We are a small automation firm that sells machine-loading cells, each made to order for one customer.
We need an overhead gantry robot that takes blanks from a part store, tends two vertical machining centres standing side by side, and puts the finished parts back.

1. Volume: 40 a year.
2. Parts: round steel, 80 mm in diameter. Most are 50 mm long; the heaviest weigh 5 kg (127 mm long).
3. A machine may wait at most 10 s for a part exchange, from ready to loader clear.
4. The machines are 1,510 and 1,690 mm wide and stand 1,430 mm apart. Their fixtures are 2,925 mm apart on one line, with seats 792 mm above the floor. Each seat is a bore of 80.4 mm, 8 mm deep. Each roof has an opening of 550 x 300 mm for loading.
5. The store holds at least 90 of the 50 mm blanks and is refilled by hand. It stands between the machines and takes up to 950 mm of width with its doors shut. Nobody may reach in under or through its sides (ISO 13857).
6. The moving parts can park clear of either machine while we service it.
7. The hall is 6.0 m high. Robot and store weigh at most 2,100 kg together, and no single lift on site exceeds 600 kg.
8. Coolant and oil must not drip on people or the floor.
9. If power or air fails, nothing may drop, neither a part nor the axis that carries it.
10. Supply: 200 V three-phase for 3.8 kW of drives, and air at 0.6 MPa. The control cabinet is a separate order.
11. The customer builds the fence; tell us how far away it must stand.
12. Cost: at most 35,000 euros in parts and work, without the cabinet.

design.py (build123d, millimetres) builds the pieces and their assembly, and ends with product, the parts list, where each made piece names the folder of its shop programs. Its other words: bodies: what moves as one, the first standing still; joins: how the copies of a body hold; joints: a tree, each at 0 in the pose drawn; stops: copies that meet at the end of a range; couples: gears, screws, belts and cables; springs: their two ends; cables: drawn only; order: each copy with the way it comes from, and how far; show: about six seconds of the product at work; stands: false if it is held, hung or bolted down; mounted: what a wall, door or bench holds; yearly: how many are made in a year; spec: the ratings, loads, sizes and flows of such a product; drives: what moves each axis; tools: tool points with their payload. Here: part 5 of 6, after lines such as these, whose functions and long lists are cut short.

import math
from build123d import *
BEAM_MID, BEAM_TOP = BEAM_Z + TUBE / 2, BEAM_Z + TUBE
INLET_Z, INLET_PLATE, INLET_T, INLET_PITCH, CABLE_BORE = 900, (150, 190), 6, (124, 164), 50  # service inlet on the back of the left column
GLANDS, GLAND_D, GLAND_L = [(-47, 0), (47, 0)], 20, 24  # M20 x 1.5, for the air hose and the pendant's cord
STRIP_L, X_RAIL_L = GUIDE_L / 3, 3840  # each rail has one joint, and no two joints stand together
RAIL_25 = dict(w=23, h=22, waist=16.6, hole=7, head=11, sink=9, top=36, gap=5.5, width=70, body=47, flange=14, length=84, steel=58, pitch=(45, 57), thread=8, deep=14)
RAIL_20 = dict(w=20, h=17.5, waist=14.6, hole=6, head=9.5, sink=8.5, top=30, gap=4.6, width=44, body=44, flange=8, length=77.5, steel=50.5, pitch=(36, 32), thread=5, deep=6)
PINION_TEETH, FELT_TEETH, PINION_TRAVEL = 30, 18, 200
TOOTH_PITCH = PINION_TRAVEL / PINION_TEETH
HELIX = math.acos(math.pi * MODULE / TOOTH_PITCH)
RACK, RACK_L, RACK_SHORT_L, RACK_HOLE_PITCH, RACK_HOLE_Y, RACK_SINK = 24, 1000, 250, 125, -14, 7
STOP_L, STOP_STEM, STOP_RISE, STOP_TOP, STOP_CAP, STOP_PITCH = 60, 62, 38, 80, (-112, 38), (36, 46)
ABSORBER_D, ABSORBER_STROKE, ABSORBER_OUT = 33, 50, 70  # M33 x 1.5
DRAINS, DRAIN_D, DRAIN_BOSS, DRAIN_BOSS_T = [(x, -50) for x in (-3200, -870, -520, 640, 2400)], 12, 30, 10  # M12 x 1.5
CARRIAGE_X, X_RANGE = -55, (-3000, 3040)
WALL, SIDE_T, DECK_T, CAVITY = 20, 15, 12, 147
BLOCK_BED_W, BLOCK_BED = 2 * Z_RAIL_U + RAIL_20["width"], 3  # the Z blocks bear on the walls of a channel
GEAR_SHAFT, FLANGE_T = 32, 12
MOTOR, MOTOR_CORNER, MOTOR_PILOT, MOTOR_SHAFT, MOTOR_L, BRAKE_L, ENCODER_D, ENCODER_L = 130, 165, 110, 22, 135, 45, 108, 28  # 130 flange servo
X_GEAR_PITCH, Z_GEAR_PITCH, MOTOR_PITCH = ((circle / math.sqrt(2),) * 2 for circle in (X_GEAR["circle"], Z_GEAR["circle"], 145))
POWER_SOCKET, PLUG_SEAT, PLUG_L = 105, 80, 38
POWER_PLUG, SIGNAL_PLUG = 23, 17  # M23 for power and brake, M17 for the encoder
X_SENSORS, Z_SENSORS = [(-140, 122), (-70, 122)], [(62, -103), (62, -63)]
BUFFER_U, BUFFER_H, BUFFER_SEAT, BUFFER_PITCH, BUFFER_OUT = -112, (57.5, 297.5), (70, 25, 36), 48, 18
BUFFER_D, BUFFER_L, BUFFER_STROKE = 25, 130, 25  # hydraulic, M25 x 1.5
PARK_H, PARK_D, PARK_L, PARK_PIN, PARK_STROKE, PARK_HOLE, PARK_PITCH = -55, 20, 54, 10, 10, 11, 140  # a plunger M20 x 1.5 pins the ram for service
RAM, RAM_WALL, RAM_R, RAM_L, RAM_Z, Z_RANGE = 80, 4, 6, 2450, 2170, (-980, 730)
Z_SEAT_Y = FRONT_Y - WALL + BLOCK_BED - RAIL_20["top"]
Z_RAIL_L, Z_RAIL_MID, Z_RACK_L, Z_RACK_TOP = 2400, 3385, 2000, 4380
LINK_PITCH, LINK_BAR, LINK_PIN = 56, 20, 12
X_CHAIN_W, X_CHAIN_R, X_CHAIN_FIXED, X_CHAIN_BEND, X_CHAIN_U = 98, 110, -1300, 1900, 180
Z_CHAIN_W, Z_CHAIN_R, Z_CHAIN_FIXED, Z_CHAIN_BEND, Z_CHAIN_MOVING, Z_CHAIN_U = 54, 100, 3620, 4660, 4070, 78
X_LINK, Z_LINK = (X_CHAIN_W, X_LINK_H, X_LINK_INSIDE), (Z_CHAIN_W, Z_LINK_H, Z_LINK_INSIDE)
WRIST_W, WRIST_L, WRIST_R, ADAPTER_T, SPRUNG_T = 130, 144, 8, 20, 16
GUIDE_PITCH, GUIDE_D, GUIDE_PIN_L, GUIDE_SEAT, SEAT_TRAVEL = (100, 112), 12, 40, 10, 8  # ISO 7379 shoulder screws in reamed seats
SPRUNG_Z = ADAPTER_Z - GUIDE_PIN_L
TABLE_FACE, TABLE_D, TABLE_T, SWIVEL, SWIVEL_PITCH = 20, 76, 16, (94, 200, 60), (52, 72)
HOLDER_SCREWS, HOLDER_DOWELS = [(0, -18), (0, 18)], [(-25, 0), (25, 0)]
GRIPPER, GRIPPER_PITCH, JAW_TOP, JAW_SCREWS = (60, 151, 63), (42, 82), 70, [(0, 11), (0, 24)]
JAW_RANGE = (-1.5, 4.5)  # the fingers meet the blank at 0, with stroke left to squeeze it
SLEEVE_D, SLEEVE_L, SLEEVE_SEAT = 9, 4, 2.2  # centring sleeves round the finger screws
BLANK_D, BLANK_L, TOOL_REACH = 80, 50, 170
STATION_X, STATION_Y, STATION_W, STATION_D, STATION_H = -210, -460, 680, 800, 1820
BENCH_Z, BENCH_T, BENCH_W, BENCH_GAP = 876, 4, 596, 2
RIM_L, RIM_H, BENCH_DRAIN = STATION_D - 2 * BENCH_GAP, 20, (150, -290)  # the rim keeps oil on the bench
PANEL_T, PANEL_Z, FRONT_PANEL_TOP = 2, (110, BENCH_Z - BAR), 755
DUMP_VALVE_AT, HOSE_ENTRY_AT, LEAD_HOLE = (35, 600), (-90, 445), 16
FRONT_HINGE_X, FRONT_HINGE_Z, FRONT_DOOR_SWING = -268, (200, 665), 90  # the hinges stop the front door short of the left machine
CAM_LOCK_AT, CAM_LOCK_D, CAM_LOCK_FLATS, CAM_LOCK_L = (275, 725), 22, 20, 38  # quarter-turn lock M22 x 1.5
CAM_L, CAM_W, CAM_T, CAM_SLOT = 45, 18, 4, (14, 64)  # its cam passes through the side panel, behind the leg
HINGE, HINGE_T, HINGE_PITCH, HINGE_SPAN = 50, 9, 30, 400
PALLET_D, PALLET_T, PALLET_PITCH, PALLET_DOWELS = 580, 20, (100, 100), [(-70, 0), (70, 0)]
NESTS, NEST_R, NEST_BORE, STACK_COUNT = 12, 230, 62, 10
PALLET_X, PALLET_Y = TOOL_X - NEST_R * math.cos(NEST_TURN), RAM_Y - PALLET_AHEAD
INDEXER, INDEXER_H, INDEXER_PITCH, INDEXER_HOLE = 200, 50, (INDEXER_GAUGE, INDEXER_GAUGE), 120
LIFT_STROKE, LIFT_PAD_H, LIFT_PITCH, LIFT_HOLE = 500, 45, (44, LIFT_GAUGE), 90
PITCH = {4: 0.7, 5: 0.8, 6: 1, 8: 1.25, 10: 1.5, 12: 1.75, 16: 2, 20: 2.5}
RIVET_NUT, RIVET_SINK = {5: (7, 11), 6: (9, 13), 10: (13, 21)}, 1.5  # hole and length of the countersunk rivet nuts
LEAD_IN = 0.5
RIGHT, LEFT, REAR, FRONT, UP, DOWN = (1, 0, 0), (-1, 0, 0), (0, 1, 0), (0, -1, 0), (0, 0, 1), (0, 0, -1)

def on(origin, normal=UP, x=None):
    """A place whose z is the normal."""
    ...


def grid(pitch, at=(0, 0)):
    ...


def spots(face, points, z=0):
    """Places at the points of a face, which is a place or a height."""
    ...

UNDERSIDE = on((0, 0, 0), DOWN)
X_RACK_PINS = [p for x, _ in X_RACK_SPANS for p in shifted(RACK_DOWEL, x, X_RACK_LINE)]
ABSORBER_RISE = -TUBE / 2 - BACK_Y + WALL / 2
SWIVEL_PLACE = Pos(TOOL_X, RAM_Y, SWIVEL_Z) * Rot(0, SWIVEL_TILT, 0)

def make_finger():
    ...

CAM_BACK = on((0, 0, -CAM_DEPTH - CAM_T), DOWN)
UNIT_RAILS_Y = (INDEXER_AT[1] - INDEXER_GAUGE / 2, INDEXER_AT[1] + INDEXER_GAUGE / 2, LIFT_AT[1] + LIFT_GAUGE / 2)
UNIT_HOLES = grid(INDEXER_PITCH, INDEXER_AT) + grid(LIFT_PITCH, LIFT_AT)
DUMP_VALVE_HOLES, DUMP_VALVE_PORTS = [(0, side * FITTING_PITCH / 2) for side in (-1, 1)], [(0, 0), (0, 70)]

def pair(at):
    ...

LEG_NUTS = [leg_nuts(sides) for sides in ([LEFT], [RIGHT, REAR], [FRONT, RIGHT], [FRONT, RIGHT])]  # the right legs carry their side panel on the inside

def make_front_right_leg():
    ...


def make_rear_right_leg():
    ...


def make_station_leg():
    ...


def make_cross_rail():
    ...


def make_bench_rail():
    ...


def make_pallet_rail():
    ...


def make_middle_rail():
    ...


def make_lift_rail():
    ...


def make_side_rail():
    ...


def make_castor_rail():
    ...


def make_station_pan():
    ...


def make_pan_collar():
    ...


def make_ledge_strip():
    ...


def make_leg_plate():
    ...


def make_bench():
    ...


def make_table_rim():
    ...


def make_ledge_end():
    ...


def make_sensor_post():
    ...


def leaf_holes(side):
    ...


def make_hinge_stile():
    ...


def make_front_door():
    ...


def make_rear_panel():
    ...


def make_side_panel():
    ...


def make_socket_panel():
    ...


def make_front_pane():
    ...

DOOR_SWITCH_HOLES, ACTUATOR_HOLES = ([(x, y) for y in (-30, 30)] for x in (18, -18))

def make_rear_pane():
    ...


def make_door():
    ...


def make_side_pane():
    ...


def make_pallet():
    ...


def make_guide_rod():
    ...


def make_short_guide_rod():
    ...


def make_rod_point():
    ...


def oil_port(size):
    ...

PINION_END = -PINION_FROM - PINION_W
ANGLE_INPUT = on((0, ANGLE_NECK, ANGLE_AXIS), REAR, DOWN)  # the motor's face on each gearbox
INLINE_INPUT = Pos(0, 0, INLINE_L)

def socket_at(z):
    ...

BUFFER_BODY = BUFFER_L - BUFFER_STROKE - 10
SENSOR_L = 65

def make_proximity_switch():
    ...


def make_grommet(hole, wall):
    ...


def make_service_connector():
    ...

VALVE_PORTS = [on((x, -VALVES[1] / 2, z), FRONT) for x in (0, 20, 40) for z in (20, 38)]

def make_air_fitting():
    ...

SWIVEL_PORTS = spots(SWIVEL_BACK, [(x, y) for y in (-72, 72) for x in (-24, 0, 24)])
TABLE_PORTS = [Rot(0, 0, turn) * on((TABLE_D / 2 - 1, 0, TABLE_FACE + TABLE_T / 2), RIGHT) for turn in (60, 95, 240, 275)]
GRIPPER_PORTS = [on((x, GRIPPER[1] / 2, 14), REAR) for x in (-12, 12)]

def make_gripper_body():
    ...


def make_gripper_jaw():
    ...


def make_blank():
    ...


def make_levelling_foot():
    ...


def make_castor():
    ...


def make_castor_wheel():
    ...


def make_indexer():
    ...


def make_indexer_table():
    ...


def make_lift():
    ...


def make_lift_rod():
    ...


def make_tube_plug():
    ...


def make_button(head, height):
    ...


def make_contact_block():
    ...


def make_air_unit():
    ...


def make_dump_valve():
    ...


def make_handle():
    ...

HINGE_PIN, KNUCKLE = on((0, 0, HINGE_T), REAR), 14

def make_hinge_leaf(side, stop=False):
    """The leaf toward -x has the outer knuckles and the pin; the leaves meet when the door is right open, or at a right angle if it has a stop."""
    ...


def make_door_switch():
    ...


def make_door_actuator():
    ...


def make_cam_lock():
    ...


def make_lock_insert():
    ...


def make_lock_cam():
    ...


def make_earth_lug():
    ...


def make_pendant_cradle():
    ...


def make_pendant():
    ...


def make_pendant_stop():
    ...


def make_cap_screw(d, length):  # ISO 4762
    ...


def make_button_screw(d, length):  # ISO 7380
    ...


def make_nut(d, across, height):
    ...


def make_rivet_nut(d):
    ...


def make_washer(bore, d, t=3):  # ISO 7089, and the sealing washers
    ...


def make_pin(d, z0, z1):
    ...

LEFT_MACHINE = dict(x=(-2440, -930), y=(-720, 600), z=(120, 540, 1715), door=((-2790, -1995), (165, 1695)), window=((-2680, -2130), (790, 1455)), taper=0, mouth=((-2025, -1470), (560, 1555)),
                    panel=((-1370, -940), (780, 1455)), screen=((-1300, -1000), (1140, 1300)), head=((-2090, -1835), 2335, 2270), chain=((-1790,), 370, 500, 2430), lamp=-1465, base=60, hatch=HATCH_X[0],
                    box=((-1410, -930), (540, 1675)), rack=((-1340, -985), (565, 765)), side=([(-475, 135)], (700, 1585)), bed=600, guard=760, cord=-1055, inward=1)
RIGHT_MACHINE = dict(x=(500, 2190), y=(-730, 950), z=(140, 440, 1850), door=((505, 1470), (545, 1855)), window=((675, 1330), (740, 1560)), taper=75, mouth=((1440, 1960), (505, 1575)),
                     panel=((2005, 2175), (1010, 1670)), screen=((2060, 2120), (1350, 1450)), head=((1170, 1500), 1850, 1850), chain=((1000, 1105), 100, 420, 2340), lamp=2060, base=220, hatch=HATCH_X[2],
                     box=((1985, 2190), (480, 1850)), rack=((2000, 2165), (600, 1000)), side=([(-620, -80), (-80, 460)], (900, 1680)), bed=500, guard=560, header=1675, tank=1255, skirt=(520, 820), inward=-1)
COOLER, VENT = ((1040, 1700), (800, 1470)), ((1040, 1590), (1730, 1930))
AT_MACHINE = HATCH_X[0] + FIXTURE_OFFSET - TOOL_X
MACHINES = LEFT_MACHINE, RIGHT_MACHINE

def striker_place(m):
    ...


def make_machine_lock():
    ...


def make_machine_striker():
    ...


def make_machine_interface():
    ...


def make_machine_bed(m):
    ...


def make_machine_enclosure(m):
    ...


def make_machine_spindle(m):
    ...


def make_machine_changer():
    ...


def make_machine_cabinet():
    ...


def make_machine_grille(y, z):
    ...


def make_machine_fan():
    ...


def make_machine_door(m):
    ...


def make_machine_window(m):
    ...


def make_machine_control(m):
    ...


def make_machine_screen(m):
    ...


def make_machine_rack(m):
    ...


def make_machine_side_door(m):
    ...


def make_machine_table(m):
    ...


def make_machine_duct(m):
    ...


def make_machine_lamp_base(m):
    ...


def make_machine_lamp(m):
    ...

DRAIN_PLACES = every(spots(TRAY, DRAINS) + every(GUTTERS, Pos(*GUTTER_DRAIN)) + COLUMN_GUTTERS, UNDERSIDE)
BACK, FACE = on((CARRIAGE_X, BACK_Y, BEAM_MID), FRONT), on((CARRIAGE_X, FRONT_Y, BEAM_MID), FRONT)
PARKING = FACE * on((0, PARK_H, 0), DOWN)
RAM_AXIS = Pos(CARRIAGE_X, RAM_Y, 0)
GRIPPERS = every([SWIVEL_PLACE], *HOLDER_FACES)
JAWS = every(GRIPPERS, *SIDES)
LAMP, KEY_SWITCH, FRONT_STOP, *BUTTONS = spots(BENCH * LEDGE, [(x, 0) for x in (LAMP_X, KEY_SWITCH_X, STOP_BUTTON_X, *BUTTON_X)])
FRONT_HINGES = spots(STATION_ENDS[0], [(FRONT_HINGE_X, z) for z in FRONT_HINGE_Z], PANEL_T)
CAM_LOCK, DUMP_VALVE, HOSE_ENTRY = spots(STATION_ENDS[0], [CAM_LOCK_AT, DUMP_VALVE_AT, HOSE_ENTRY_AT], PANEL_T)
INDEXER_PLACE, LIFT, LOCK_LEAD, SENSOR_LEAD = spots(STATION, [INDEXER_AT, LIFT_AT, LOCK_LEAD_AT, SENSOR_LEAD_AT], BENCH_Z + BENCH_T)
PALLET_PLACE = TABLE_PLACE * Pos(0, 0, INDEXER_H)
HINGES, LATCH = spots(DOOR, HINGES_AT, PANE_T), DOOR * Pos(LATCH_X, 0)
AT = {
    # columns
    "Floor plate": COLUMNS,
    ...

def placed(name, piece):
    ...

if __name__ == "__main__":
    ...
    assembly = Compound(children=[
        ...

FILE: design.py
        *placed("Holder dowel", make_pin(6, 0, 16)),  # Holder dowel
        *placed("Holder screw", make_cap_screw(8, 50)),  # Holder screw
        *placed("Gripper", make_gripper_body()),  # Gripper
        *placed("Gripper screw", make_cap_screw(6, 35)),  # Gripper screw
        *placed("Gripper fitting", make_air_fitting()),  # Gripper fitting
        *placed("Workpiece", make_blank()),  # Workpiece
        *placed("Gripper jaw", make_gripper_jaw()),  # Gripper jaw
        *placed("Centring sleeve", make_washer(6.4, SLEEVE_D - 0.01, SLEEVE_L)),  # Centring sleeve
        *placed("Finger", make_finger()),  # Finger
        *placed("Finger screw", make_cap_screw(6, 25)),  # Finger screw
        *placed("Front right leg", make_front_right_leg()),  # Front right leg
        *placed("Rear right leg", make_rear_right_leg()),  # Rear right leg
        *placed("Station leg", make_station_leg()),  # Station leg
        *placed("Leg plate", make_leg_plate()),  # Leg plate
        *placed("Levelling foot", make_levelling_foot()),  # Levelling foot
        *placed("Leg nut", make_nut(12, 18, 6)),  # Leg nut
        *placed("Leg plug", make_tube_plug()),  # Leg plug
        *placed("Side rail", make_side_rail()),  # Side rail
        *placed("Castor rail", make_castor_rail()),  # Castor rail
        *placed("Castor rivet nut", make_rivet_nut(10)),  # Castor rivet nut
        *placed("Castor", make_castor()),  # Castor
        *placed("Castor wheel", make_castor_wheel()),  # Castor wheel
        *placed("Cross rail", make_cross_rail()),  # Cross rail
        *placed("Bench rail", make_bench_rail()),  # Bench rail
        *placed("Pallet rail", make_pallet_rail()),  # Pallet rail
        *placed("Middle rail", make_middle_rail()),  # Middle rail
        *placed("Lift rail", make_lift_rail()),  # Lift rail
        *placed("Station pan", make_station_pan()),  # Station pan
        *placed("Pan collar", make_pan_collar()),  # Pan collar
        *placed("Ledge strip", make_ledge_strip()),  # Ledge strip
        *placed("Strip grommet", make_grommet(LEAD_HOLE, PANEL_T)),  # Strip grommet
        *placed("Leg rivet nut", make_rivet_nut(5)),  # Leg rivet nut
        *placed("Rail rivet nut", make_rivet_nut(6)),  # Rail rivet nut
        *placed("Earth rivet nut", make_rivet_nut(6)),  # Earth rivet nut
        *placed("Station earth lug", make_earth_lug()),  # Station earth lug
        *placed("Station earth screw", make_cap_screw(6, 16)),  # Station earth screw
        *placed("Bench", make_bench()),  # Bench
        *placed("Ledge end", make_ledge_end()),  # Ledge end
        *placed("Table rim", make_table_rim()),  # Table rim
        *placed("Bench screw", make_button_screw(6, 16)),  # Bench screw
        *placed("Bench grommet", make_grommet(LEAD_HOLE, BENCH_T)),  # Bench grommet
        *placed("Sensor post", make_sensor_post()),  # Sensor post
        *placed("Sensor post screw", make_cap_screw(6, 12)),  # Sensor post screw
        *placed("Stack sensor", make_proximity_switch()),  # Stack sensor
        *placed("Stack sensor nut", make_nut(12, 18, 6)),  # Stack sensor nut
        *placed("Hinge stile", make_hinge_stile()),  # Hinge stile
        *placed("Front hinge", make_hinge_leaf(-1, stop=True)),  # Front hinge
        *placed("Front hinge screw", make_button_screw(5, 8)),  # Front hinge screw
        *placed("Rear panel", make_rear_panel()),  # Rear panel
        *placed("Side panel", make_side_panel()),  # Side panel
        *placed("Side panel screw", make_button_screw(5, 12)),  # Side panel screw
        *placed("Socket panel", make_socket_panel()),  # Socket panel
        *placed("Station connector", make_service_connector()),  # Station connector
        *placed("Station connector screw", make_cap_screw(4, 12)),  # Station connector screw
        *placed("Station connector nut", make_nut(4, 7, 3.2)),  # Station connector nut
        *placed("Panel screw", make_button_screw(5, 12)),  # Panel screw
        *placed("Front pane", make_front_pane()),  # Front pane
        *placed("Rear pane", make_rear_pane()),  # Rear pane
        *placed("Side pane", make_side_pane()),  # Side pane
        *placed("Pane screw", make_button_screw(5, 16)),  # Pane screw
        *placed("Hinge", make_hinge_leaf(-1)),  # Hinge
        *placed("Hinge screw", make_button_screw(5, 12)),  # Hinge screw
        *placed("Door switch", make_door_switch()),  # Door switch
        *placed("Door switch screw", make_button_screw(5, 16)),  # Door switch screw
        *placed("Door", make_door()),  # Door
        *placed("Door leaf", make_hinge_leaf(1)),  # Door leaf
        *placed("Door leaf screw", make_button_screw(5, 12)),  # Door leaf screw
        *placed("Door handle", make_handle()),  # Door handle
        *placed("Door handle screw", make_button_screw(5, 16)),  # Door handle screw
        *placed("Door magnet", make_door_actuator()),  # Door magnet
        *placed("Door magnet screw", make_button_screw(5, 16)),  # Door magnet screw
        *placed("Push button", make_button(24, 14)),  # Push button
        *placed("Stop button", make_button(40, 32)),  # Stop button
        *placed("Push contacts", make_contact_block()),  # Push contacts
        *placed("Stop contacts", make_contact_block()),  # Stop contacts
        *placed("Key switch", make_button(24, 18)),  # Key switch
        *placed("Key contacts", make_contact_block()),  # Key contacts
        *placed("Pilot lamp", make_button(26, 18)),  # Pilot lamp
        *placed("Lamp block", make_contact_block()),  # Lamp block
        *placed("Front door", make_front_door()),  # Front door
        *placed("Front door leaf", make_hinge_leaf(1)),  # Front door leaf
        *placed("Front leaf screw", make_button_screw(5, 8)),  # Front leaf screw
        *placed("Cam lock", make_cam_lock()),  # Cam lock
        *placed("Cam lock nut", make_nut(CAM_LOCK_D, 27, 5)),  # Cam lock nut
        *placed("Air unit", make_air_unit()),  # Air unit
        *placed("Handle", make_handle()),  # Handle
        *placed("Air unit screw", make_button_screw(5, 10)),  # Air unit screw
        *placed("Dump valve", make_dump_valve()),  # Dump valve
        *placed("Dump valve screw", make_button_screw(5, 10)),  # Dump valve screw
        *placed("Panel grommet", make_grommet(LEAD_HOLE, PANEL_T)),  # Panel grommet
        *placed("Handle screw", make_button_screw(5, 12)),  # Handle screw
        *placed("Lock insert", make_lock_insert()),  # Lock insert
        *placed("Lock cam", make_lock_cam()),  # Lock cam
        *placed("Cam screw", make_button_screw(6, 10)),  # Cam screw
        *placed("Pendant cradle", make_pendant_cradle()),  # Pendant cradle
        *placed("Pendant", make_pendant()),  # Pendant
        *placed("Pendant stop", make_pendant_stop()),  # Pendant stop
        *placed("Cradle screw", make_button_screw(5, 16)),  # Cradle screw
        *placed("Lift", make_lift()),  # Lift
        *placed("Lift rod", make_lift_rod()),  # Lift rod
        *placed("Indexer", make_indexer()),  # Indexer
        *placed("Unit screw", make_cap_screw(6, 30)),  # Unit screw
        *placed("Indexer table", make_indexer_table()),  # Indexer table
        *placed("Pallet", make_pallet()),  # Pallet
        *placed("Pallet screw", make_cap_screw(8, 35)),  # Pallet screw
        *placed("Pallet dowel", make_pin(8, 0, 20)),  # Pallet dowel
        *placed("Guide rod", make_guide_rod()),  # Guide rod
        *placed("Short guide rod", make_short_guide_rod()),  # Short guide rod
        *placed("Rod point", make_rod_point()),  # Rod point
        *placed("Rod screw", make_cap_screw(8, 25)),  # Rod screw
        *placed("Blank", make_blank()),  # Blank
        *placed("Left machine bed", make_machine_bed(LEFT_MACHINE)),  # Left machine bed
        *placed("Left machine enclosure", make_machine_enclosure(LEFT_MACHINE)),  # Left machine enclosure
        *placed("Left machine door", make_machine_door(LEFT_MACHINE)),  # Left machine door
        *placed("Left machine window", make_machine_window(LEFT_MACHINE)),  # Left machine window
        *placed("Left machine control", make_machine_control(LEFT_MACHINE)),  # Left machine control
        *placed("Left machine rack", make_machine_rack(LEFT_MACHINE)),  # Left machine rack
        *placed("Left machine side door", make_machine_side_door(LEFT_MACHINE)),  # Left machine side door
        *placed("Left machine table", make_machine_table(LEFT_MACHINE)),  # Left machine table
        *placed("Left machine duct", make_machine_duct(LEFT_MACHINE)),  # Left machine duct
        *placed("Left machine spindle", make_machine_spindle(LEFT_MACHINE)),  # Left machine spindle
        *placed("Left machine changer", make_machine_changer()),  # Left machine changer
        *placed("Left machine cabinet", make_machine_cabinet()),  # Left machine cabinet
        *placed("Left machine cooler", make_machine_grille(*COOLER)),  # Left machine cooler
        *placed("Left machine vent", make_machine_grille(*VENT)),  # Left machine vent
        *placed("Left machine screen", make_machine_screen(LEFT_MACHINE)),  # Left machine screen
        *placed("Left machine lamp base", make_machine_lamp_base(LEFT_MACHINE)),  # Left machine lamp base
        *placed("Left machine lock", make_machine_lock()),  # Left machine lock
        *placed("Left machine striker", make_machine_striker()),  # Left machine striker
        *placed("Left machine interface", make_machine_interface()),  # Left machine interface
        *placed("Left machine lamp", make_machine_lamp(LEFT_MACHINE)),  # Left machine lamp
        *placed("Right machine bed", make_machine_bed(RIGHT_MACHINE)),  # Right machine bed
        *placed("Right machine enclosure", make_machine_enclosure(RIGHT_MACHINE)),  # Right machine enclosure
        *placed("Right machine door", make_machine_door(RIGHT_MACHINE)),  # Right machine door
        *placed("Right machine window", make_machine_window(RIGHT_MACHINE)),  # Right machine window
        *placed("Right machine control", make_machine_control(RIGHT_MACHINE)),  # Right machine control
        *placed("Right machine rack", make_machine_rack(RIGHT_MACHINE)),  # Right machine rack
        *placed("Right machine side door", make_machine_side_door(RIGHT_MACHINE)),  # Right machine side door
        *placed("Right machine table", make_machine_table(RIGHT_MACHINE)),  # Right machine table
        *placed("Right machine duct", make_machine_duct(RIGHT_MACHINE)),  # Right machine duct
        *placed("Right machine spindle", make_machine_spindle(RIGHT_MACHINE)),  # Right machine spindle
        *placed("Right machine fan", make_machine_fan()),  # Right machine fan
        *placed("Right machine lamp base", make_machine_lamp_base(RIGHT_MACHINE)),  # Right machine lamp base
        *placed("Right machine lock", make_machine_lock()),  # Right machine lock
        *placed("Right machine striker", make_machine_striker()),  # Right machine striker
        *placed("Right machine interface", make_machine_interface()),  # Right machine interface
        *placed("Right machine lamp", make_machine_lamp(RIGHT_MACHINE)),  # Right machine lamp
    ])


# ================================================================ product
def copies(*names):
    return [f"{name}-{k + 1}" for name in names for k in range(len(AT[name]))]


def between(first, last):
    names = list(AT)
    return names[names.index(first):names.index(last) + 1]


def share(k, count, *names):
    """Of the copies of each piece, one of so many equal shares."""
    return [copy for name in names for n, copy in enumerate(copies(name)) if n * count // len(AT[name]) == k]


def point(place, *offset):
    return [round(v, 3) for v in (place * Pos(*offset) if offset else place).position]


def way(place, sign=1):
    return [round(sign * v, 5) for v in place.z_axis.direction]


def made(material, finish, *names, folder=None):
    return {name: {"folder": folder or name.lower().replace(" ", "_"), "material": material, "finish": finish} for name in names}


def standard(size, *names):
    return {name: {"bought": size} for name in names}


def unit(name, material, finish, grams=None, threads=None):
    return {"bought": name, "material": material, "finish": finish, **({"grams": grams} if grams else {}), **({"threads": threads} if threads else {})}


def threads(places, d, depth, pitch=None, male=False):
    return [{"male": male, "d": d, "pitch": pitch or PITCH[d], "from": point(place), "to": point(place, 0, 0, -depth)} for place in places]


S235, DC01, ALUMINIUM = "mild steel S235", "steel DC01", "aluminium 6061-T6"
WHITE, GREY, DARK, ANODISED, CHAIN_BLACK = "#e6e6e0 paint", "#b9bab6 paint", "#38383a paint", "anodised aluminium", "#3c3c42 plastic"
SERVO = "AC servo motor 130 flange, 1.5 kW, 200 V, 3000 rpm, 4.8 N m, multi-turn absolute encoder, spring brake 24 V 10 N m"
X_REDUCER = "right-angle planetary gearbox size 115, 5:1, shaft 32, clamp hub 22"
Z_REDUCER = "planetary gearbox size 100, 10:1, shaft 32, clamp hub 22"
FELT_PINION = "helical felt oiling pinion, module 2, 18 teeth, captive on a hollow axle with M10 stud"
# A runaway brings 350 J into an X absorber and 100 J into a Z absorber; a drive that still pushes at its peak adds 105 J to each.
ABSORBER = "hydraulic shock absorber M33 x 1.5, stroke 50, 620 J"
PUMP = "central lubrication pump 24 V 20 W, 1.5 l"
SWIVEL_UNIT = "pneumatic rotary actuator, rack and pinion cylinder, 180 deg, 10 N m, with throttle block, switches and feed-through for 4 air lines and signals"
# On oily steel (friction 0.15) the spring alone holds 120 N, and 450 N with the air that the check valves keep in; a part of 5 kg asks 112 N in a brake stop.
GRIPPER_UNIT = "parallel gripper size 125, air cylinder with closing spring, pilot-operated check valves and rack-synchronised jaws, 2 x 6 stroke, 3000 N closing (800 N by the spring), with switches"
INDEXER_UNIT = "rotary table actuator size 200: servo motor 200 V 400 W with encoder and brake, flat strain wave gearbox size 32, 160:1, cross roller bearing for 4 kN and 290 N m"
LIFT_UNIT = "electric cylinder, stroke 500, 700 N: ball screw, servo motor 200 V 400 W with encoder and brake, front flange and pad"
PLUNGER = "index plunger M20 x 1.5 with long body, hardened pin 10, stroke 10, spring and rest position"
KEY_SWITCH_UNIT = "key switch 22 mm, automatic or teach, with screw-on contact block, 24 V"
PUSH_BUTTON, STOP_BUTTON = "panel push button 22 mm with screw-on contact block, 1 NO, 24 V", "emergency stop mushroom button 22 mm, twist release, with screw-on contact block, 2 NC, 24 V"
PENDANT_UNIT = "teach pendant 24 V with emergency stop and three-position enabling switch, two channels each, and wall cradle"  # the pendant only hangs in its cradle and lifts out
HINGE_UNIT = "die-cast hinge 50 x 50, tapped M5 from behind"
LOCK_UNIT = "quarter-turn lock M22 x 1.5 with long housing, square insert 8, detent, nut and cam 45"
PILOT_LAMP = "green LED pilot lamp 22 mm with screw-on lamp block, 24 V 0.5 W"
DOOR_SWITCH = "coded door safety switch with guard lock, 24 V, two channels, electromagnet 500 N, with door stop, M12 plug and magnetic catch of 60 N"
CARRIER_THREAD = threads([on((0, 0, PINION_END + LEAD_IN), DOWN)], 12, 27)


def socket_thread(z, d):
    return threads([socket_at(z)], d, 12, 1, male=True)


PIECES = {
    **made(S235, WHITE, "Floor plate", "Service column", "Column", "Foot gusset", "Side gusset", "Head plate", "Head gusset", "Beam", "Beam extension", "Beam pad", "Beam cap",
           "End stop", "Lubricator bracket", "Hanger plate", "Hanger", "Hanger arm", "Bracket plate", "Bracket arm", "Bracket web", "Tray collar", "Tray flange", "Chain post",
           "Ram", "Ram flange", "Ram cap", "Tow plate", "Bench", "Ledge end", "Inlet plate", "Drain boss", "Post riser", "Sensor post"),
    **made(S235, DARK, "Rail strip", "Left rack strip", "Middle rack strip", "Right rack strip", "Ram rail strip", "Ram rack strip"),
    **made(S235, "blackened steel", "Ram stop"),
    **made(S235, GREY, "Front right leg", "Rear right leg", "Station leg", "Leg plate", "Side rail", "Castor rail", "Cross rail", "Bench rail", "Pallet rail", "Middle rail", "Lift rail", "Pan collar"),
    **made(S235, "zinc steel", "X flag", "Z flag", folder="limit_flag"),
    **made(DC01, WHITE, "Left end tray", "Left machine tray", "Station tray", "Right machine tray", "Right end tray", "Tray end", "Hinge stile", "Front door", "Rear panel",
           "Gutter", "Gutter end", "Column gutter", "Column gutter end", "Table rim", "Hand hole cover", "Side cover"),
    **made(DC01, DARK, "Feed trough", "Trough", "Side panel", "Socket panel"),
    **made(DC01, GREY, "Motor hood", "Station pan", "Ledge strip"),
    **made(ALUMINIUM, ANODISED, "Back plate", "Front plate", "Stepped side plate", "Side plate", "Deck", "Deck cheek", "Ear gusset", "Buffer seat", "Sprung plate", "Pallet"),
    **made(ALUMINIUM, "grey anodised aluminium", "Neck"),
    **made(ALUMINIUM, "black anodised aluminium", "Gripper holder"),
    **made("steel C45", "blackened steel", "X end washer", "Z end washer", folder="end_washer"),
    **made("steel C45", "zinc steel", "Wrist adapter"),
    **made("alloy steel 42CrMo4", "blackened steel", "Finger"),
    **made("phosphor bronze", "bronze", "Guide bush", "Free bush"),
    **made("spring steel", "steel", "Seat spring"),
    **made("stainless steel 303", "stainless steel", "Guide rod", "Short guide rod", "Rod point"),
    **made("PC", "clear", "Front pane", "Rear pane", "Side pane", "Door"),
    **{name: unit("steel-filled epoxy resin for bedding machine ways", "epoxy resin", "dark grey plastic") for name in ("Rail strip bed", "Rack strip bed")},
    "X rail": unit("profile rail 25, 3840 long", "bearing steel", "blackened steel", 12330),
    "X rail end": unit("profile rail 25, 3000 long", "bearing steel", "blackened steel", 9630),
    "Z rail": unit("profile rail 20, 2400 long", "bearing steel", "ground steel", 5300),
    "X block": unit("profile rail carriage 25, flanged, 26.5 kN", "bearing steel", "blackened steel", 590, threads(spots(RAIL_25["top"], grid(RAIL_25["pitch"])), 8, RAIL_25["deep"]) + threads([oil_port(RAIL_25)], 6, 6)),
    "Z block": unit("profile rail carriage 20, standard, 17.8 kN", "bearing steel", "blackened steel", 300, threads(spots(RAIL_20["top"], grid(RAIL_20["pitch"])), 5, RAIL_20["deep"]) + threads([oil_port(RAIL_20)], 6, 6)),
    **{name: unit(f"ground helical rack, module 2, 24 x 24 x {length}", "hardened steel C45", "blackened steel") for name, length in (("X rack", RACK_L), ("X rack end", RACK_SHORT_L), ("Z rack", Z_RACK_L))},
    "X gearbox": unit(X_REDUCER, "aluminium", "aluminium", 6500, threads(spots(ANGLE_INPUT, grid(MOTOR_PITCH)), 8, 16)),
    "Z gearbox": unit(Z_REDUCER, "aluminium", "black paint", 4200, threads(spots(INLINE_INPUT, grid(MOTOR_PITCH)), 8, 16) + threads(spots(UNDERSIDE, grid(Z_GEAR_PITCH)), 8, FLANGE_T)),
    **{f"{axis} {name}": entry for axis, reducer in (("X", X_REDUCER), ("Z", Z_REDUCER)) for name, entry in {
        "motor": unit(SERVO, "aluminium", "black paint", 1900, socket_thread(POWER_SOCKET, POWER_PLUG)),
        "stator": unit(SERVO, "electrical steel and copper", "copper", 2900),
        "rotor": unit(SERVO, "steel", "steel", 1700),
        "brake": unit(SERVO, "steel", "black paint", 1700),
        "encoder": unit(SERVO, "aluminium", "black paint", 400, socket_thread(ENCODER_L / 2, SIGNAL_PLUG)),
        "planet carrier": unit(reducer, "steel", "steel", threads=CARRIER_THREAD),
        "gearbox input": unit(reducer, "steel", "steel"),
        "pinion": unit("ground helical pinion, module 2, 30 teeth, bore 32 with keyway", "hardened steel 16MnCr5", "blackened steel"),
        "key": unit("square-ended parallel key DIN6885 B 10 x 8 x 28, steel C45", "steel C45", "steel"),
        "felt axle": unit(FELT_PINION, "steel", "zinc steel", threads=threads([UNDERSIDE], 10, 16, male=True)),
        "felt pinion": unit(FELT_PINION, "felt", "dark grey felt"),
        "oil fitting": unit("push-in fitting M6 for 4 mm oil line", "brass", "nickel", threads=threads([Pos()], 6, 5, male=True)),
    }.items()},
    "Motor plug": unit("keyed M23 power plug, 4 poles 630 V 30 A and 2 for the brake", "brass", "nickel", 90, threads([on((0, 0, -10), DOWN)], POWER_PLUG, 10, 1)),
    "Encoder plug": unit("keyed M17 signal plug, 17 poles", "brass", "nickel", 50, threads([on((0, 0, -10), DOWN)], SIGNAL_PLUG, 10, 1)),
    "Shock absorber": unit(ABSORBER, "steel", "blackened steel", threads=threads([Pos(0, 0, 50)], ABSORBER_D, STOP_L + 55, 1.5, male=True)),
    "Absorber reservoir": unit(ABSORBER, "aluminium", "#1fa8cf paint"),

    **{name: unit(f"thin hexagon nut M{d} x 1.5", "steel", "blackened steel", threads=threads([Pos(0, 0, 8)], d, 8, 1.5)) for name, d in (("Absorber nut", ABSORBER_D), ("Buffer nut", BUFFER_D))},
    "Buffer": unit("hydraulic shock absorber M25 x 1.5, stroke 25, 340 J", "steel", "blackened steel", threads=threads([Pos(0, 0, BUFFER_BODY)], BUFFER_D, BUFFER_BODY, 1.5, male=True)),
    "Parking plunger": unit(PLUNGER, "steel", "blackened steel", threads=threads([Pos()], PARK_D, PARK_L, 1.5, male=True)),
    "Parking pin": unit(PLUNGER, "hardened steel", "blackened steel"),
    **{name: unit("modular heavy-duty connector size 24 B, keyed, 400 V 40 A, with signal and air modules, housing and hood", "aluminium", GREY, 900) for name in ("Service connector", "Station connector")},
    **{name: unit(part, "brass", "nickel", threads=threads([Pos()], GLAND_D, 8, 1.5, male=True))
       for name, part in (("Air bulkhead", "push-in bulkhead union M20 x 1.5 for 10 mm tube, 10 bar"), ("Cord gland", "cable gland M20 x 1.5 for 8 mm cord"))},
    "Junction box": unit("junction box 180 x 100 x 55, 400 V 40 A, with keyed plug-in terminals, earth bar, air coupling and cable clamps", "aluminium", DARK, 900),
    "Drain cock": unit("drain cock M12 x 1.5 with hose tail", "brass", "nickel", threads=threads([Pos()], DRAIN_D, 9, 1.5, male=True)),
    "Gutter spacer": unit("round spacer M6 x 40, bore 6.4, outside 15", "steel", "zinc steel"),
    "Bench grommet": unit("rubber grommet for a 16 mm hole, 4 mm wall", "rubber NBR", "black rubber"),
    **{name: unit("rubber grommet for a 16 mm hole, 2 mm wall", "rubber NBR", "black rubber") for name in ("Panel grommet", "Strip grommet")},
    "Beam grommet": unit("rubber grommet for a 50 mm hole, 8 mm wall", "rubber NBR", "black rubber"),
    "Ram grommet": unit("rubber grommet for a 32 mm hole, 4 mm wall", "rubber NBR", "black rubber"),
    "Lubricator": unit(PUMP, "aluminium", WHITE, 1200),
    "Lubricator tank": unit(PUMP, "PA6", "#8b8b8b plastic", 400),
    "Lubricator motor": unit(PUMP, "steel", "black paint", 600),
    **{f"{axis} {name}": unit(f"{series} energy chain {link[2][0]} x {link[2][1]} inside, {link[1]} high, R{radius}, {links} links of {LINK_PITCH}, with end brackets and strain-relief combs", "PA6-GF30", CHAIN_BLACK)
       for axis, series, link, radius, links in (("X", "heavy", X_LINK, X_CHAIN_R, 95), ("Z", "light", Z_LINK, Z_CHAIN_R, 35)) for name in ("energy chain", "chain anchor", "chain tow end")},
    **{name: unit("inductive proximity switch M12 x 1, 24 V, PNP, 4 mm on all metals (factor 1)", "brass", "nickel", 30, threads([Pos(0, 0, -1)], 12, SENSOR_L - 1, 1, male=True)) for name in ("Limit switch", "Seat switch")},
    "Stack sensor": unit("photoelectric sensor M12 x 1 with cable, 24 V, PNP, range 80, background suppressed", "brass", "nickel", 30, threads([Pos(0, 0, -1)], 12, SENSOR_L - 1, 1, male=True)),
    "Valve terminal": unit("valve terminal, two 5/2 valves and a 5/3 valve with closed centre, each with two coils 24 V 1 W, bus node with 16 inputs", "aluminium", "aluminium", 950, threads(VALVE_PORTS, 5, 6)),
    "Oil distributor": unit("metering oil distributor, ten outlets 4 mm", "aluminium", "aluminium"),
    **{name: unit("miniature push-in fitting M5 for 6 mm tube, hexagon 10, 10 bar", "brass", "nickel", threads=threads([Pos()], 5, 4, male=True)) for name in ("Valve fitting", "Swivel fitting", "Table fitting", "Gripper fitting")},
    "Sensor box": unit("sensor distribution box, six keyed M12 sockets, 24 V", "PBT", "light grey plastic", 260),
    "Guide pin": unit("shoulder screw 12 f9 x 50, M10, ISO 7379", "alloy steel", "ground steel", threads=threads([Pos(0, 0, -GUIDE_PIN_L - GUIDE_SEAT)], 10, 16, male=True)),
    "Swivel unit": unit(SWIVEL_UNIT, "aluminium", DARK, 3300, threads(SWIVEL_PORTS, 5, 6)),
    "Swivel table": unit(SWIVEL_UNIT, "steel", "blackened steel", 700, threads(spots(on((0, 0, TABLE_FACE), DOWN), HOLDER_SCREWS), 8, 13) + threads(TABLE_PORTS, 5, 6)),
    "Gripper": unit(GRIPPER_UNIT, "aluminium", DARK, 1350, threads(GRIPPER_PORTS, 5, 6)),
    "Gripper jaw": unit(GRIPPER_UNIT, "hardened steel", "ground steel", 300, threads(spots(JAW_TOP - SLEEVE_L / 2, JAW_SCREWS), 6, 13)),
    "Centring sleeve": unit("centring sleeve 9 h7 x 4 for M6", "stainless steel", "ground steel"),
    "Indexer": unit(INDEXER_UNIT, "aluminium", DARK, 7500),
    "Indexer table": unit(INDEXER_UNIT, "steel", "steel", 3000, threads(spots(INDEXER_H, grid(PALLET_PITCH)), 8, 18)),
    "Lift": unit(LIFT_UNIT, "aluminium", "aluminium", 6000),
    "Lift rod": unit(LIFT_UNIT, "stainless steel", "ground steel", 1200),
    "Castor": unit("swivel castor 75 with stem M10 x 20, 80 kg", "steel", "zinc steel", 250, threads([UNDERSIDE * Pos(0, 0, 20)], 10, 20, male=True)),
    "Castor wheel": unit("swivel castor 75 with stem M10 x 20, 80 kg", "PA6", "black plastic"),
    "Levelling foot": unit("steel machine foot M12 x 80, base 60 with anchor lug", "steel", "black", 200, threads([Pos(0, 0, 100)], 12, 80, male=True)),
    **{name: unit("ribbed tube plug 40 x 40", "LDPE", "white plastic") for name in ("Arm plug", "Leg plug")},
    **{name: unit(button, "PA6", "black plastic", threads=threads([Pos()], 22, BENCH_T + 12, 1.5, male=True)) for name, button in (("Push button", PUSH_BUTTON), ("Key switch", KEY_SWITCH_UNIT))},
    "Stop button": unit(STOP_BUTTON, "PA6", "red plastic", threads=threads([Pos()], 22, BENCH_T + 12, 1.5, male=True)),
    "Pilot lamp": unit(PILOT_LAMP, "PA6", "green plastic", threads=threads([Pos()], 22, BENCH_T + 12, 1.5, male=True)),
    **{name: unit(button, "PA6", "black plastic", threads=threads([Pos(0, 0, -BENCH_T)], 22, 16, 1.5))
       for name, button in (("Push contacts", PUSH_BUTTON), ("Stop contacts", STOP_BUTTON), ("Key contacts", KEY_SWITCH_UNIT), ("Lamp block", PILOT_LAMP))},
    "Air unit": unit("air service unit G1/4, 10 bar: lockable shut-off and exhaust valve, filters, regulator with gauge", "aluminium", DARK, 900, threads(spots(UNDERSIDE, pair((0, 0))), 5, 12)),
    "Dump valve": unit("soft-start and exhaust solenoid valve G1/4, 10 bar, 24 V 3 W, with pressure switch", "aluminium", DARK, 450, threads(spots(UNDERSIDE, DUMP_VALVE_HOLES), 5, 12)),
    **{name: unit("bow handle 70, M5", "PA6", "black plastic", threads=threads(spots(UNDERSIDE, pair((0, 0))), 5, 14)) for name in ("Handle", "Door handle")},
    **{name: unit(HINGE_UNIT, "zinc", "black paint", threads=threads(spots(UNDERSIDE, leaf_holes(side)), 5, HINGE_T - 1)) for name, side in (("Hinge", -1), ("Door leaf", 1))},
    **{name: unit(f"{HINGE_UNIT}, with stop at 90 deg", "zinc", WHITE, threads=threads(spots(UNDERSIDE, leaf_holes(side)), 5, HINGE_T - 1)) for name, side in (("Front hinge", -1), ("Front door leaf", 1))},
    "Cam lock": unit(LOCK_UNIT, "zinc", "black paint", threads=threads([Pos()], CAM_LOCK_D, CAM_LOCK_L, 1.5, male=True)),
    "Cam lock nut": unit(LOCK_UNIT, "steel", "zinc steel", threads=threads([Pos(0, 0, 5)], CAM_LOCK_D, 5, 1.5)),
    "Lock insert": unit(LOCK_UNIT, "zinc", "black paint", threads=threads([CAM_BACK * Pos(0, 0, -0.3)], 6, 12)),
    "Lock cam": unit(LOCK_UNIT, "steel", "zinc steel"),
    **{name: unit(DOOR_SWITCH, "PBT", "black plastic", grams, threads(spots(0, holes), 5, 12)) for name, grams, holes in (("Door switch", 180, DOOR_SWITCH_HOLES), ("Door magnet", 70, ACTUATOR_HOLES))},
    **{name: {**unit(f"countersunk blind rivet nut M{d}, knurled, grip 1.5 to 4", "steel", "zinc steel", threads=threads([Pos(0, 0, -d)], d, RIVET_NUT[d][1] - d)), "set": True}
       for name, d in (("Leg rivet nut", 5), ("Rail rivet nut", 6), ("Earth rivet nut", 6), ("Arm rivet nut", 6), ("Castor rivet nut", 10))},
    **{name: unit("crimp ring terminal M6 for 4 mm2 earth wire", "copper", "tin") for name in ("Earth lug", "Deck earth lug", "Station earth lug")},
    **{name: unit("sealing washer M6, 6.7 x 10 x 1, steel with a bonded nitrile lip", "steel", "zinc steel") for name in ("Tray seal", "Gutter seal")},
    "Pendant cradle": unit(PENDANT_UNIT, "ABS", "dark grey plastic", 400, threads(spots(UNDERSIDE, pair((0, 0))), 5, 12)),
    "Pendant": unit(PENDANT_UNIT, "ABS", "white plastic", 900),
    "Pendant stop": unit(PENDANT_UNIT, "PA6", "red plastic"),
    **{name: {**unit("workpiece, steel blank 80 x 50", "steel C45", "steel"), "prop": True} for name in ("Blank", "Workpiece")},
    **{f"{side} machine {name}": {**unit(f"customer's vertical machining centre, {side.lower()}", "steel", finish, 1000 * kg), "prop": True} for side in ("Left", "Right") for name, finish, kg in (
        ("bed", "black paint", 1200), ("enclosure", WHITE, 1100), ("door", "black paint", 30), ("window", "#dfe3de plastic", 4), ("control", DARK, 15), ("table", "steel", 400),
        ("rack", "#8c3428 plastic", 10), ("side door", DARK, 8), ("duct", "black plastic", 4), ("lamp", "red plastic", 1),
        ("lock", "black plastic", 0.25), ("striker", "black plastic", 0.25), ("interface", GREY, 1), ("spindle", DARK, 10), ("lamp base", DARK, 1),
        ("changer", "#a9bcc6 paint", 90), ("screen", "#a9bcc6 plastic", 1), ("fan", DARK, 2), ("cabinet", GREY, 200), ("cooler", DARK, 30), ("vent", DARK, 2)) if f"{side} machine {name}" in AT},
    **standard("ROD M20x130", "Foot stud"),
    **standard("ISO7089 M20", "Foot washer"),
    **standard("ISO7089 M16", "Head washer"),
    **standard("ISO4032 M20", "Foot nut"),
    **standard("ISO4035 M12", "Leg nut"),
    **standard("ISO4035 M8", "Mesh nut"),
    **standard("ISO4032 M4", "Station connector nut"),
    **standard("ISO7040 M8", "Tray nut"),
    **standard("ISO4035 M12x1", "Limit switch nut", "Seat switch nut", "Stack sensor nut"),
    **standard("ISO4017 M8x40", "Mesh screw"),
    **standard("ISO4026 M5x8", "Mesh set screw"),
    **standard("ISO4017 M16x40", "Head bolt", "Jack screw"),
    **standard("ISO2338 8x20", "Wrist dowel", "Pallet dowel"),
    **standard("ISO2338 8x28", "Side dowel", "Ram stop dowel"),
    **standard("ISO2338 6x16", "Holder dowel", "Neck dowel"),
    **standard("ISO2338 6x32", "X rack dowel", "Z rack dowel"),
    **standard("ISO10642 M12x30", "X end screw", "Z end screw"),
    **standard("ISO4762 M4x8", "Z flag screw"),
    **standard("ISO4762 M4x10", "X flag screw", "Connector screw"),
    **standard("ISO4762 M4x12", "Tow plate screw", "Station connector screw"),
    **standard("ISO4762 M4x25", "Sensor box screw"),
    **standard("ISO4762 M5x12", "Inlet screw"),
    **standard("ISO4762 M5x16", "Z block screw", "Valve screw", "Z rail screw"),
    **standard("ISO4762 M5x30", "Distributor screw"),
    **standard("ISO4762 M5x40", "Z anchor screw", "Z tow screw"),
    **standard("ISO4762 M5x60", "Junction box screw"),
    **standard("ISO4762 M5x65", "X anchor screw", "X tow screw"),
    **standard("ISO4762 M6x10", "Earth screw", "Deck earth screw"),
    **standard("ISO4762 M6x12", "Strip screw", "Sensor post screw"),
    **standard("ISO4762 M6x16", "Lubricator screw", "Deck screw", "Station earth screw"),
    **standard("ISO4762 M6x20", "X rail screw", "Neck screw"),
    **standard("ISO4762 M6x25", "X rack screw", "Cheek screw", "Front plate screw", "Z rack screw", "Ear gusset screw", "Finger screw"),
    **standard("ISO4762 M6x30", "Back plate screw", "Unit screw"),
    **standard("ISO4762 M6x35", "Gripper screw"),
    **standard("ISO4762 M6x50", "Swivel screw", "Gutter screw"),
    **standard("ISO4762 M8x16", "Lubricator bracket screw"),
    **standard("ISO4762 M8x20", "Bracket screw", "X block screw", "Z gearbox screw", "Ram stop screw"),
    **standard("ISO4762 M8x25", "X motor screw", "Z motor screw", "Tray bolt", "Rod screw"),
    **standard("ISO4762 M8x30", "X gearbox screw", "Wrist screw"),
    **standard("ISO4762 M8x35", "Pallet screw"),
    **standard("ISO4762 M8x45", "Post screw"),
    **standard("ISO4762 M8x50", "Holder screw"),
    **standard("ISO4762 M8x90", "End stop screw"),
    **standard("ISO4762 M10x55", "Buffer seat screw"),
    **standard("ISO7380 M5x8", "Front hinge screw", "Front leaf screw"),
    **standard("ISO7380 M5x10", "Hood screw", "Air unit screw", "Dump valve screw", "Cover screw", "Side cover screw"),
    **standard("ISO7380 M5x12", "Panel screw", "Side panel screw", "Hinge screw", "Door leaf screw", "Handle screw"),
    **standard("ISO7380 M5x16", "Pane screw", "Cradle screw", "Door handle screw", "Door switch screw", "Door magnet screw"),
    **standard("ISO7380 M6x10", "Trough screw", "Cam screw", "Column gutter screw"),
    **standard("ISO7380 M6x16", "Tray screw", "Bench screw"),
}
PIECES["Back plate"]["threads"] = threads(spots(WALL, X_SENSORS), 12, WALL, 1)
PIECES["Front plate"]["threads"] = threads(spots(WALL, Z_SENSORS), 12, WALL, 1) + threads([Pos(0, PARK_H, WALL - BLOCK_BED)], PARK_D, WALL - BLOCK_BED, 1.5)
PIECES["End stop"]["threads"] = threads([on((STOP_L / 2, 0, ABSORBER_RISE), RIGHT)], ABSORBER_D, STOP_L, 1.5)
PIECES["Buffer seat"]["threads"] = threads([on((0, BUFFER_SEAT[1] / 2, BUFFER_OUT), REAR)], BUFFER_D, BUFFER_SEAT[1], 1.5)
PIECES["Inlet plate"]["threads"] = threads(spots(INLET_T, GLANDS), GLAND_D, INLET_T, 1.5)
PIECES["Drain boss"]["threads"] = threads([Pos(0, 0, DRAIN_BOSS_T)], DRAIN_D, DRAIN_BOSS_T, 1.5)
PIECES["Wrist adapter"]["threads"] = threads([Pos(0, 0, ADAPTER_T)], 12, ADAPTER_T, 1)

# ---------------------------------------------------------------- bodies, joints and drives
SHAFT_BODIES = {f"{axis} {body}": copies(*[f"{axis} {name}" for name in names]) for axis in "XZ" for body, names in (
    ("pinion", ("planet carrier", "pinion", "key", "end washer", "end screw")), ("rotor", ("rotor", "gearbox input")), ("felt", ("felt pinion",)))}
JAW_NAMES = ("jaw A", "counter jaw A", "jaw B", "counter jaw B")
MACHINE_DOORS = {f"{side} door": m["mouth"][0][1] - m["door"][0][1] for side, m in zip(("left", "right"), MACHINES)}  # how far each slides to shut
BODIES = {
    "frame": copies("Floor plate"),
    "carriage": [c for c in copies(*between("Back plate", "Motor plug")) if not any(c in body for body in (*SHAFT_BODIES.values(), copies("Parking pin")))],
    **SHAFT_BODIES,
    "ram": copies(*between("Ram", "Seat spring")),
    "wrist": copies(*between("Sprung plate", "Swivel fitting")),
    "hand": copies(*between("Swivel table", "Gripper fitting")),
    "workpiece": copies("Workpiece"),
    "door": copies(*between("Door", "Door magnet screw")),
    "front door": copies(*between("Front door", "Handle screw")),
    "lock": copies(*between("Lock insert", "Cam screw")),
    "pallet": copies(*between("Indexer table", "Blank")),
    "lift": copies("Lift rod"),
    "parking pin": copies("Parking pin"),
    **{name: share(k, 4, *between("Gripper jaw", "Finger screw")) for k, name in enumerate(JAW_NAMES)},
    **{f"{side.lower()} door": copies(*[f"{side} machine {name}" for name in ("door", "window", "striker")]) for side in ("Left", "Right")},
}
JOINTS = [
    {"name": "X", "type": "slide", "on": "frame", "moves": "carriage", "at": point(BACK), "axis": RIGHT, "range": X_RANGE, "after": {"Z": Z_RANGE[1]}},  # it travels with the hand above the tray
    {"name": "Z", "type": "slide", "on": "carriage", "moves": "ram", "at": [CARRIAGE_X, Z_SEAT_Y, BEAM_MID], "axis": UP, "range": Z_RANGE, "after": {"X": AT_MACHINE}},  # its whole stroke is used over a fixture
    {"name": "seat", "type": "slide", "on": "ram", "moves": "wrist", "at": point(RAM_AXIS, 0, 0, SPRUNG_Z), "axis": UP, "range": [0, SEAT_TRAVEL]},
    {"name": "swivel", "type": "hinge", "on": "wrist", "moves": "hand", "at": point(SWIVEL_PLACE), "axis": way(SWIVEL_PLACE), "range": [0, 180]},
    *[{"name": name, "type": "slide", "on": "hand", "moves": name, "at": point(jaw, 0, 33, 50), "axis": way(jaw * on((0, 0, 0), REAR)), "range": JAW_RANGE} for name, jaw in zip(JAW_NAMES, JAWS)],
    {"name": "workpiece", "type": "slide", "on": "hand", "moves": "workpiece", "at": point(AT["Workpiece"][0]), "axis": way(GRIPPERS[1]), "range": [0, BLANK_L], "loose": True},  # no guide: the fingers hold it until they open
    {"name": "door", "type": "hinge", "on": "frame", "moves": "door", "at": point(HINGES[0] * HINGE_PIN), "axis": DOWN, "range": [0, 180], "holds_by": ["Door magnet-1", "Door switch-1"]},  # the magnet holds it only when shut
    {"name": "front door", "type": "hinge", "on": "frame", "moves": "front door", "at": point(FRONT_HINGES[0] * HINGE_PIN), "axis": DOWN, "range": [0, FRONT_DOOR_SWING], "after": {"lock": 90}, "holds_by": "hand"},
    {"name": "lock", "type": "hinge", "on": "front door", "moves": "lock", "at": point(CAM_LOCK), "axis": REAR, "range": [0, 90], "holds_by": ["Lock insert-1", "Cam lock-1"]},
    {"name": "pallet", "type": "hinge", "on": "frame", "moves": "pallet", "at": point(PALLET_PLACE), "axis": UP},
    {"name": "lift", "type": "slide", "on": "frame", "moves": "lift", "at": point(LIFT), "axis": UP, "range": [0, LIFT_STROKE], "after": {"pallet": 360 / NESTS}},  # its whole stroke is used in an empty nest
    {"name": "parking pin", "type": "slide", "on": "carriage", "moves": "parking pin", "at": point(PARKING), "axis": FRONT, "range": [0, PARK_STROKE], "holds_by": ["Parking pin-1", "Parking plunger-1"]},
    *[{"name": name, "type": "slide", "on": "frame", "moves": name, "at": point(striker_place(m)), "axis": RIGHT, "range": [0, travel]} for (name, travel), m in zip(MACHINE_DOORS.items(), MACHINES)],
    *[{"name": name, "type": "hinge", "on": "carriage", "moves": name, "at": point(place), "axis": way(place)} for name, parts in SHAFT_BODIES.items() for place in AT[parts[0][:-2]]],
]
COUPLES = [  # the X pinions run from one length of rack onto the next
    {"follows": "X pinion", "drive": "X", "ratio": -360 / PINION_TRAVEL, "between": ["X pinion-1", "X rack-4"]},
    {"follows": "X felt", "drive": "X", "ratio": -360 / (FELT_TEETH * TOOTH_PITCH), "between": ["X felt pinion-1", "X rack-4"]},
    {"follows": "X rotor", "drive": "X pinion", "ratio": 5, "between": ["X gearbox input-1", "X planet carrier-1"], "unit": True},
    {"follows": "Z pinion", "drive": "Z", "ratio": -360 / PINION_TRAVEL, "between": ["Z pinion-1", "Z rack-1"]},
    {"follows": "Z felt", "drive": "Z", "ratio": -360 / (FELT_TEETH * TOOTH_PITCH), "between": ["Z felt pinion-1", "Z rack-1"]},
    {"follows": "Z rotor", "drive": "Z pinion", "ratio": 10, "between": ["Z gearbox input-1", "Z planet carrier-1"], "unit": True},
    {"follows": "counter jaw A", "drive": "jaw A", "ratio": 1, "between": ["Gripper jaw-2", "Gripper jaw-1"], "unit": True},
    {"follows": "counter jaw B", "drive": "jaw B", "ratio": 1, "between": ["Gripper jaw-4", "Gripper jaw-3"], "unit": True},
]
# Force at the rack: 4.8 N m (14.3 peak) x ratio x 0.95 / 31.83 mm.
DRIVES = [
    {"joint": "X", "by": ["X stator-1", "X rotor-1"], "rated": 710, "peak": 2100, "speed": 2000, "brake": True},
    {"joint": "Z", "by": ["Z stator-1", "Z rotor-1"], "rated": 1420, "peak": 4200, "speed": 1000, "brake": True},
    {"joint": "swivel", "by": ["Swivel unit-1", "Swivel table-1"], "rated": 10, "peak": 10, "speed": 225},
    {"joint": "jaw A", "by": ["Gripper-1", "Gripper jaw-1"], "rated": 1500, "peak": 1500, "speed": 60},
    {"joint": "jaw B", "by": ["Gripper-2", "Gripper jaw-3"], "rated": 1500, "peak": 1500, "speed": 60},
    {"joint": "pallet", "by": ["Indexer-1", "Indexer table-1"], "rated": 50, "peak": 150, "speed": 90, "brake": True},
    {"joint": "lift", "by": ["Lift-1", "Lift rod-1"], "rated": 700, "peak": 2100, "speed": 500, "brake": True},
]


def joined(kind, names, *others):
    """Joins the copies of a piece, in equal shares, to those of each list."""
    mine = copies(names)
    return [[copy, other[k * len(other) // len(mine)], kind] for other in others for k, copy in enumerate(mine)]


TUBES, BEAMS, RESIN_BEDS = ["Service column-1", "Column-1"], ["Beam-1", "Beam extension-1"], copies("Rail strip bed", "Rack strip bed")
PANS = copies(*between("Left end tray", "Right end tray"))
PAN_WALLS = ["Tray end-1", *copies("Tray flange"), "Tray end-2"]
LEG, UNIT_RAILS, RACK_STRIPS = (copies(*between(*ends)) for ends in (("Front right leg", "Station leg"), ("Pallet rail", "Lift rail"), ("Left rack strip", "Right rack strip")))
# MAG fillet welds; the beam's joint is a butt weld, the ram's strips are stitched, and tray, gutters and the station's pan and rim are sealed by TIG.
# Columns, beam and ram go out to be stress-relieved at 600 C; beam and ram are then straightened to 1 mm, before they are drilled or milled.
# Only the beam's two cable bores are cut before welding: they vent the capped tube in the furnace.
JOINS = [
    *joined("weld", "Floor plate", TUBES), *joined("weld", "Foot gusset", TUBES, copies("Floor plate")), *joined("weld", "Side gusset", TUBES, copies("Floor plate")),
    *joined("weld", "Head plate", TUBES), *joined("weld", "Head gusset", TUBES, copies("Head plate")),
    *joined("weld", "Beam pad", BEAMS), *joined("weld", "Beam cap", BEAMS),
    *[[copy, "Beam-1", "weld"] for copy in ("Beam extension-1", "Beam pad-2")],
    *[[bed, copy, "glue"] for bed, strips in zip(RESIN_BEDS, (copies("Rail strip"), RACK_STRIPS)) for copy in BEAMS + strips],
    *joined("weld", "Hanger", copies("Hanger plate"), copies("Hanger arm")),
    *joined("weld", "Bracket arm", copies("Bracket plate"), copies("Bracket web")), *joined("weld", "Bracket web", copies("Bracket plate")),
    *joined("weld", "Tray collar", PANS[1:-1]), *[[wall, PANS[k // 2], "weld"] for k, wall in enumerate(PAN_WALLS)],
    *[[*share(k, 3, "Tray collar"), "weld"] for k in range(3)], *joined("weld", "Gutter end", copies("Gutter")), *joined("weld", "Column gutter end", copies("Column gutter")),
    *joined("weld", "Drain boss", PANS + copies("Gutter", "Column gutter") + ["Bench-1", "Station pan-1"]),
    *[[copy, "Ram-1", "weld"] for copy in copies("Ram rail strip", "Ram rack strip", "Ram flange", "Ram cap")],
    *joined("weld", "Leg plate", LEG), *joined("weld", "Side rail", LEG[::3], LEG[1:3]), *joined("weld", "Castor rail", LEG[::3], LEG[1:3]),
    *joined("weld", "Cross rail", LEG[:2] * 2, LEG[:1:-1] * 2), *joined("weld", "Bench rail", LEG[:2], LEG[:1:-1]),
    *[[rail, side, "weld"] for rail in UNIT_RAILS for side in ("Side rail-1", "Side rail-3")], *joined("weld", "Ledge end", ["Bench-1"]),
    *joined("weld", "Table rim", ["Bench-1"]), [*copies("Table rim"), "weld"], *joined("weld", "Pan collar", ["Station pan-1"]),
    *[["Station pan-1", rail, "weld"] for rail in (*copies("Castor rail"), "Cross rail-1", "Cross rail-2")], *[["Ledge strip-1", copy, "weld"] for copy in ("Bench rail-1", LEG[0], LEG[3])],
    *joined("stake", "Leg rivet nut", [leg for leg, nuts in zip(LEG, LEG_NUTS) for _ in nuts]), *joined("stake", "Arm rivet nut", copies("Bracket arm", "Hanger arm")),
    *joined("stake", "Rail rivet nut", copies("Bench rail") * 2 + [UNIT_RAILS[UNIT_RAILS_Y.index(y)] for _, y in UNIT_HOLES]), *joined("stake", "Castor rivet nut", copies("Castor rail")),
    *joined("stake", "Earth rivet nut", copies("Lift rail")),
    *joined("press", "Leg plug", LEG), *joined("press", "Arm plug", copies("Hanger arm", "Bracket arm")),
    *joined("press", "Guide bush", ["Sprung plate-1"]), *joined("press", "Wrist dowel", ["Wrist adapter-1"]), *joined("press", "Holder dowel", ["Gripper holder-1"]),
    *joined("press", "Free bush", ["Sprung plate-1"]), *joined("press", "Neck dowel", ["Neck-1"]), *joined("press", "Pallet dowel", ["Pallet-1"]), *joined("press", "Side dowel", copies("Stepped side plate", "Side plate")),
    *joined("press", "Rod point", copies("Guide rod", "Short guide rod")), *[[copy, "Ram rack strip-1", "press"] for copy in copies("Z rack dowel", "Ram stop dowel")],
    *[[copy, RACK_STRIPS[round(x / STRIP_L) + 1], "press"] for copy, (x, _) in zip(copies("X rack dowel"), X_RACK_PINS)],
    ["X gearbox input-1", "X rotor-1", "clamp"], ["Z gearbox input-1", "Z rotor-1", "clamp"],
    *[[blank, f"Blank-{k}" if k % STACK_COUNT else "Pallet-1", "rests"] for k, blank in enumerate(copies("Blank"))],
]


# ---------------------------------------------------------------- order of assembly
def put(what, start=None, travel=100, **more):
    return {"put": [what] if isinstance(what, str) else what, **({"from": start, "travel": travel} if start else {}), **more}


def singly(what, start, travel=100):
    return [put(copy, start, travel) for copy in what]


def driven(*names, travel=60, only=slice(None)):
    """Steps for screws, fittings and the like: each comes along its own axis, those of one direction together."""
    steps = []
    for name in names:
        ways = {}
        for copy, place in list(zip(copies(name), AT[name]))[only]:
            ways.setdefault(tuple(way(place)), []).append(copy)
        steps += [put(what, start, travel) for start, what in ways.items()]
    return steps


def group(name, *steps):
    return {"group": name, "steps": list(steps)}


def column_steps(k, side):
    return [group(f"column {k + 1}", put(f"Floor plate-{k + 1}"), put(TUBES[k], UP), put(share(k, 2, "Foot gusset", "Side gusset"), UP), put(f"Head plate-{k + 1}", UP),
                  put(share(k, 2, "Head gusset"), DOWN)), put(f"@column {k + 1}", side, 400)]


def machine_parts(side):
    return copies(*between(f"{side} machine bed", f"{side} machine lamp"))


PINION_LEAD = PINION_TRAVEL / math.tan(HELIX)
ROUND_THE_RAM = [[-150, 0, 0], [0, 0, -30], [0, -700, 0]]
# Every screw on carriage, ram and head, the guide pins and the felt axles go in with medium-strength threadlocker.
ORDER = [
    # the machining centres and the station stand first, and the gantry is erected over them; the station is anchored last, once its nest is under the hand
    put(machine_parts("Right")), put(machine_parts("Left"), UP),
    group("station right", put(LEG[0]), put(share(0, 2, "Side rail", "Castor rail"), REAR), put(LEG[1], REAR)),
    group("station left", put(LEG[3]), put(share(1, 2, "Side rail", "Castor rail"), REAR), put(LEG[2], REAR)),
    group("station frame", put("@station right"), put(copies("Cross rail", "Bench rail") + UNIT_RAILS, LEFT), put("@station left", LEFT), put(copies("Leg plate"), DOWN),
          put(["Station pan-1", "Ledge strip-1"], DOWN), put(copies("Pan collar"), UP), put(f"Drain boss-{len(DRAIN_PLACES) + 2}", DOWN)),
    group("bench", put("Bench-1"), put(copies("Ledge end"), DOWN), put(f"Drain boss-{len(DRAIN_PLACES) + 1}", DOWN), *singly(copies("Table rim"), UP), put(copies("Push button", "Key switch", "Pilot lamp") + ["Stop button-1"], way(LAMP)),
          put(copies("Push contacts", "Key contacts", "Lamp block") + ["Stop contacts-1"], way(LAMP, -1))),
    group("rear panel", put("Rear panel-1"), put("Stop button-2", REAR), put("Stop contacts-2", FRONT)),
    group("socket panel", put("Socket panel-1"), *driven("Station connector", "Station connector screw", "Station connector nut", travel=120)),
    group("front door", put("Front door-1"), *driven(*between("Air unit", "Handle screw")), put(copies("Cam lock", "Lock insert"), FRONT), *driven("Cam lock nut")),
    group("front", put("Hinge stile-1"), *[put(share(k, 2, "Front hinge", "Front door leaf"), FRONT) for k in range(2)], *driven("Front hinge screw"), put("@front door", RIGHT), *driven("Front leaf screw")),
    group("front pane", put("Front pane-1"), put(copies("Pendant cradle", "Pendant", "Pendant stop"), FRONT), *driven("Cradle screw")),
    group("door", put("Door-1"), *driven("Door handle", "Door handle screw")),
    group("rear pane", put("Rear pane-1"), put(copies("Hinge", "Door leaf"), REAR), *driven("Hinge screw"), put("@door", FRONT), *driven("Door leaf screw"),
          put(copies("Door switch", "Door magnet"), FRONT), *driven("Door switch screw", "Door magnet screw")),
    group("pallet", put("Pallet-1"), put(copies("Pallet dowel"), DOWN), *driven("Guide rod", "Short guide rod", "Rod screw", "Rod point")),
    group("sensor post", put("Sensor post-1"), *driven("Stack sensor", "Stack sensor nut")),
    group("station", put("@station frame"), *driven("Leg rivet nut", "Rail rivet nut", "Castor rivet nut", "Earth rivet nut", "Station earth lug", "Station earth screw", "Leg nut"),
          put(copies("Levelling foot"), DOWN), *driven("Leg plug"),
          *[put(share(k, 4, "Castor", "Castor wheel"), DOWN) for k in range(4)], put("Side panel-1", REAR, 850), *driven("Side panel screw"),
          *driven("Strip grommet"), put("@bench", path=[[0, 0, DRAIN_BOSS_T + 5], [0, -900, 0]]), *driven("Bench screw", "Bench grommet"),
          *driven("Drain cock", only=slice(len(DRAIN_PLACES), None)),
          put(copies("Indexer", "Indexer table"), UP, 300), put(copies("Lift", "Lift rod"), UP, 800), *driven("Unit screw"),
          put("@pallet", path=[[0, 0, 30], [round(STATION_X - PALLET_X), 0, 0], [0, -800, 0]]), *driven("Pallet screw"), put("@sensor post", path=[[0, 0, RIM_H + 5], [200, 0, 0]]), *driven("Sensor post screw"),
          put("@front", FRONT), put("Lock cam-1", path=[[0, CAM_T, 0], [-60, 0, 0], [0, 900, 0]]), *driven("Cam screw"),
          put("@front pane", path=[[0, 0, 10], [0, -100, 0]]), put("@rear pane", REAR), put("@rear panel", REAR), put("@socket panel", LEFT),
          *driven("Panel screw", "Side pane", "Pane screw")),
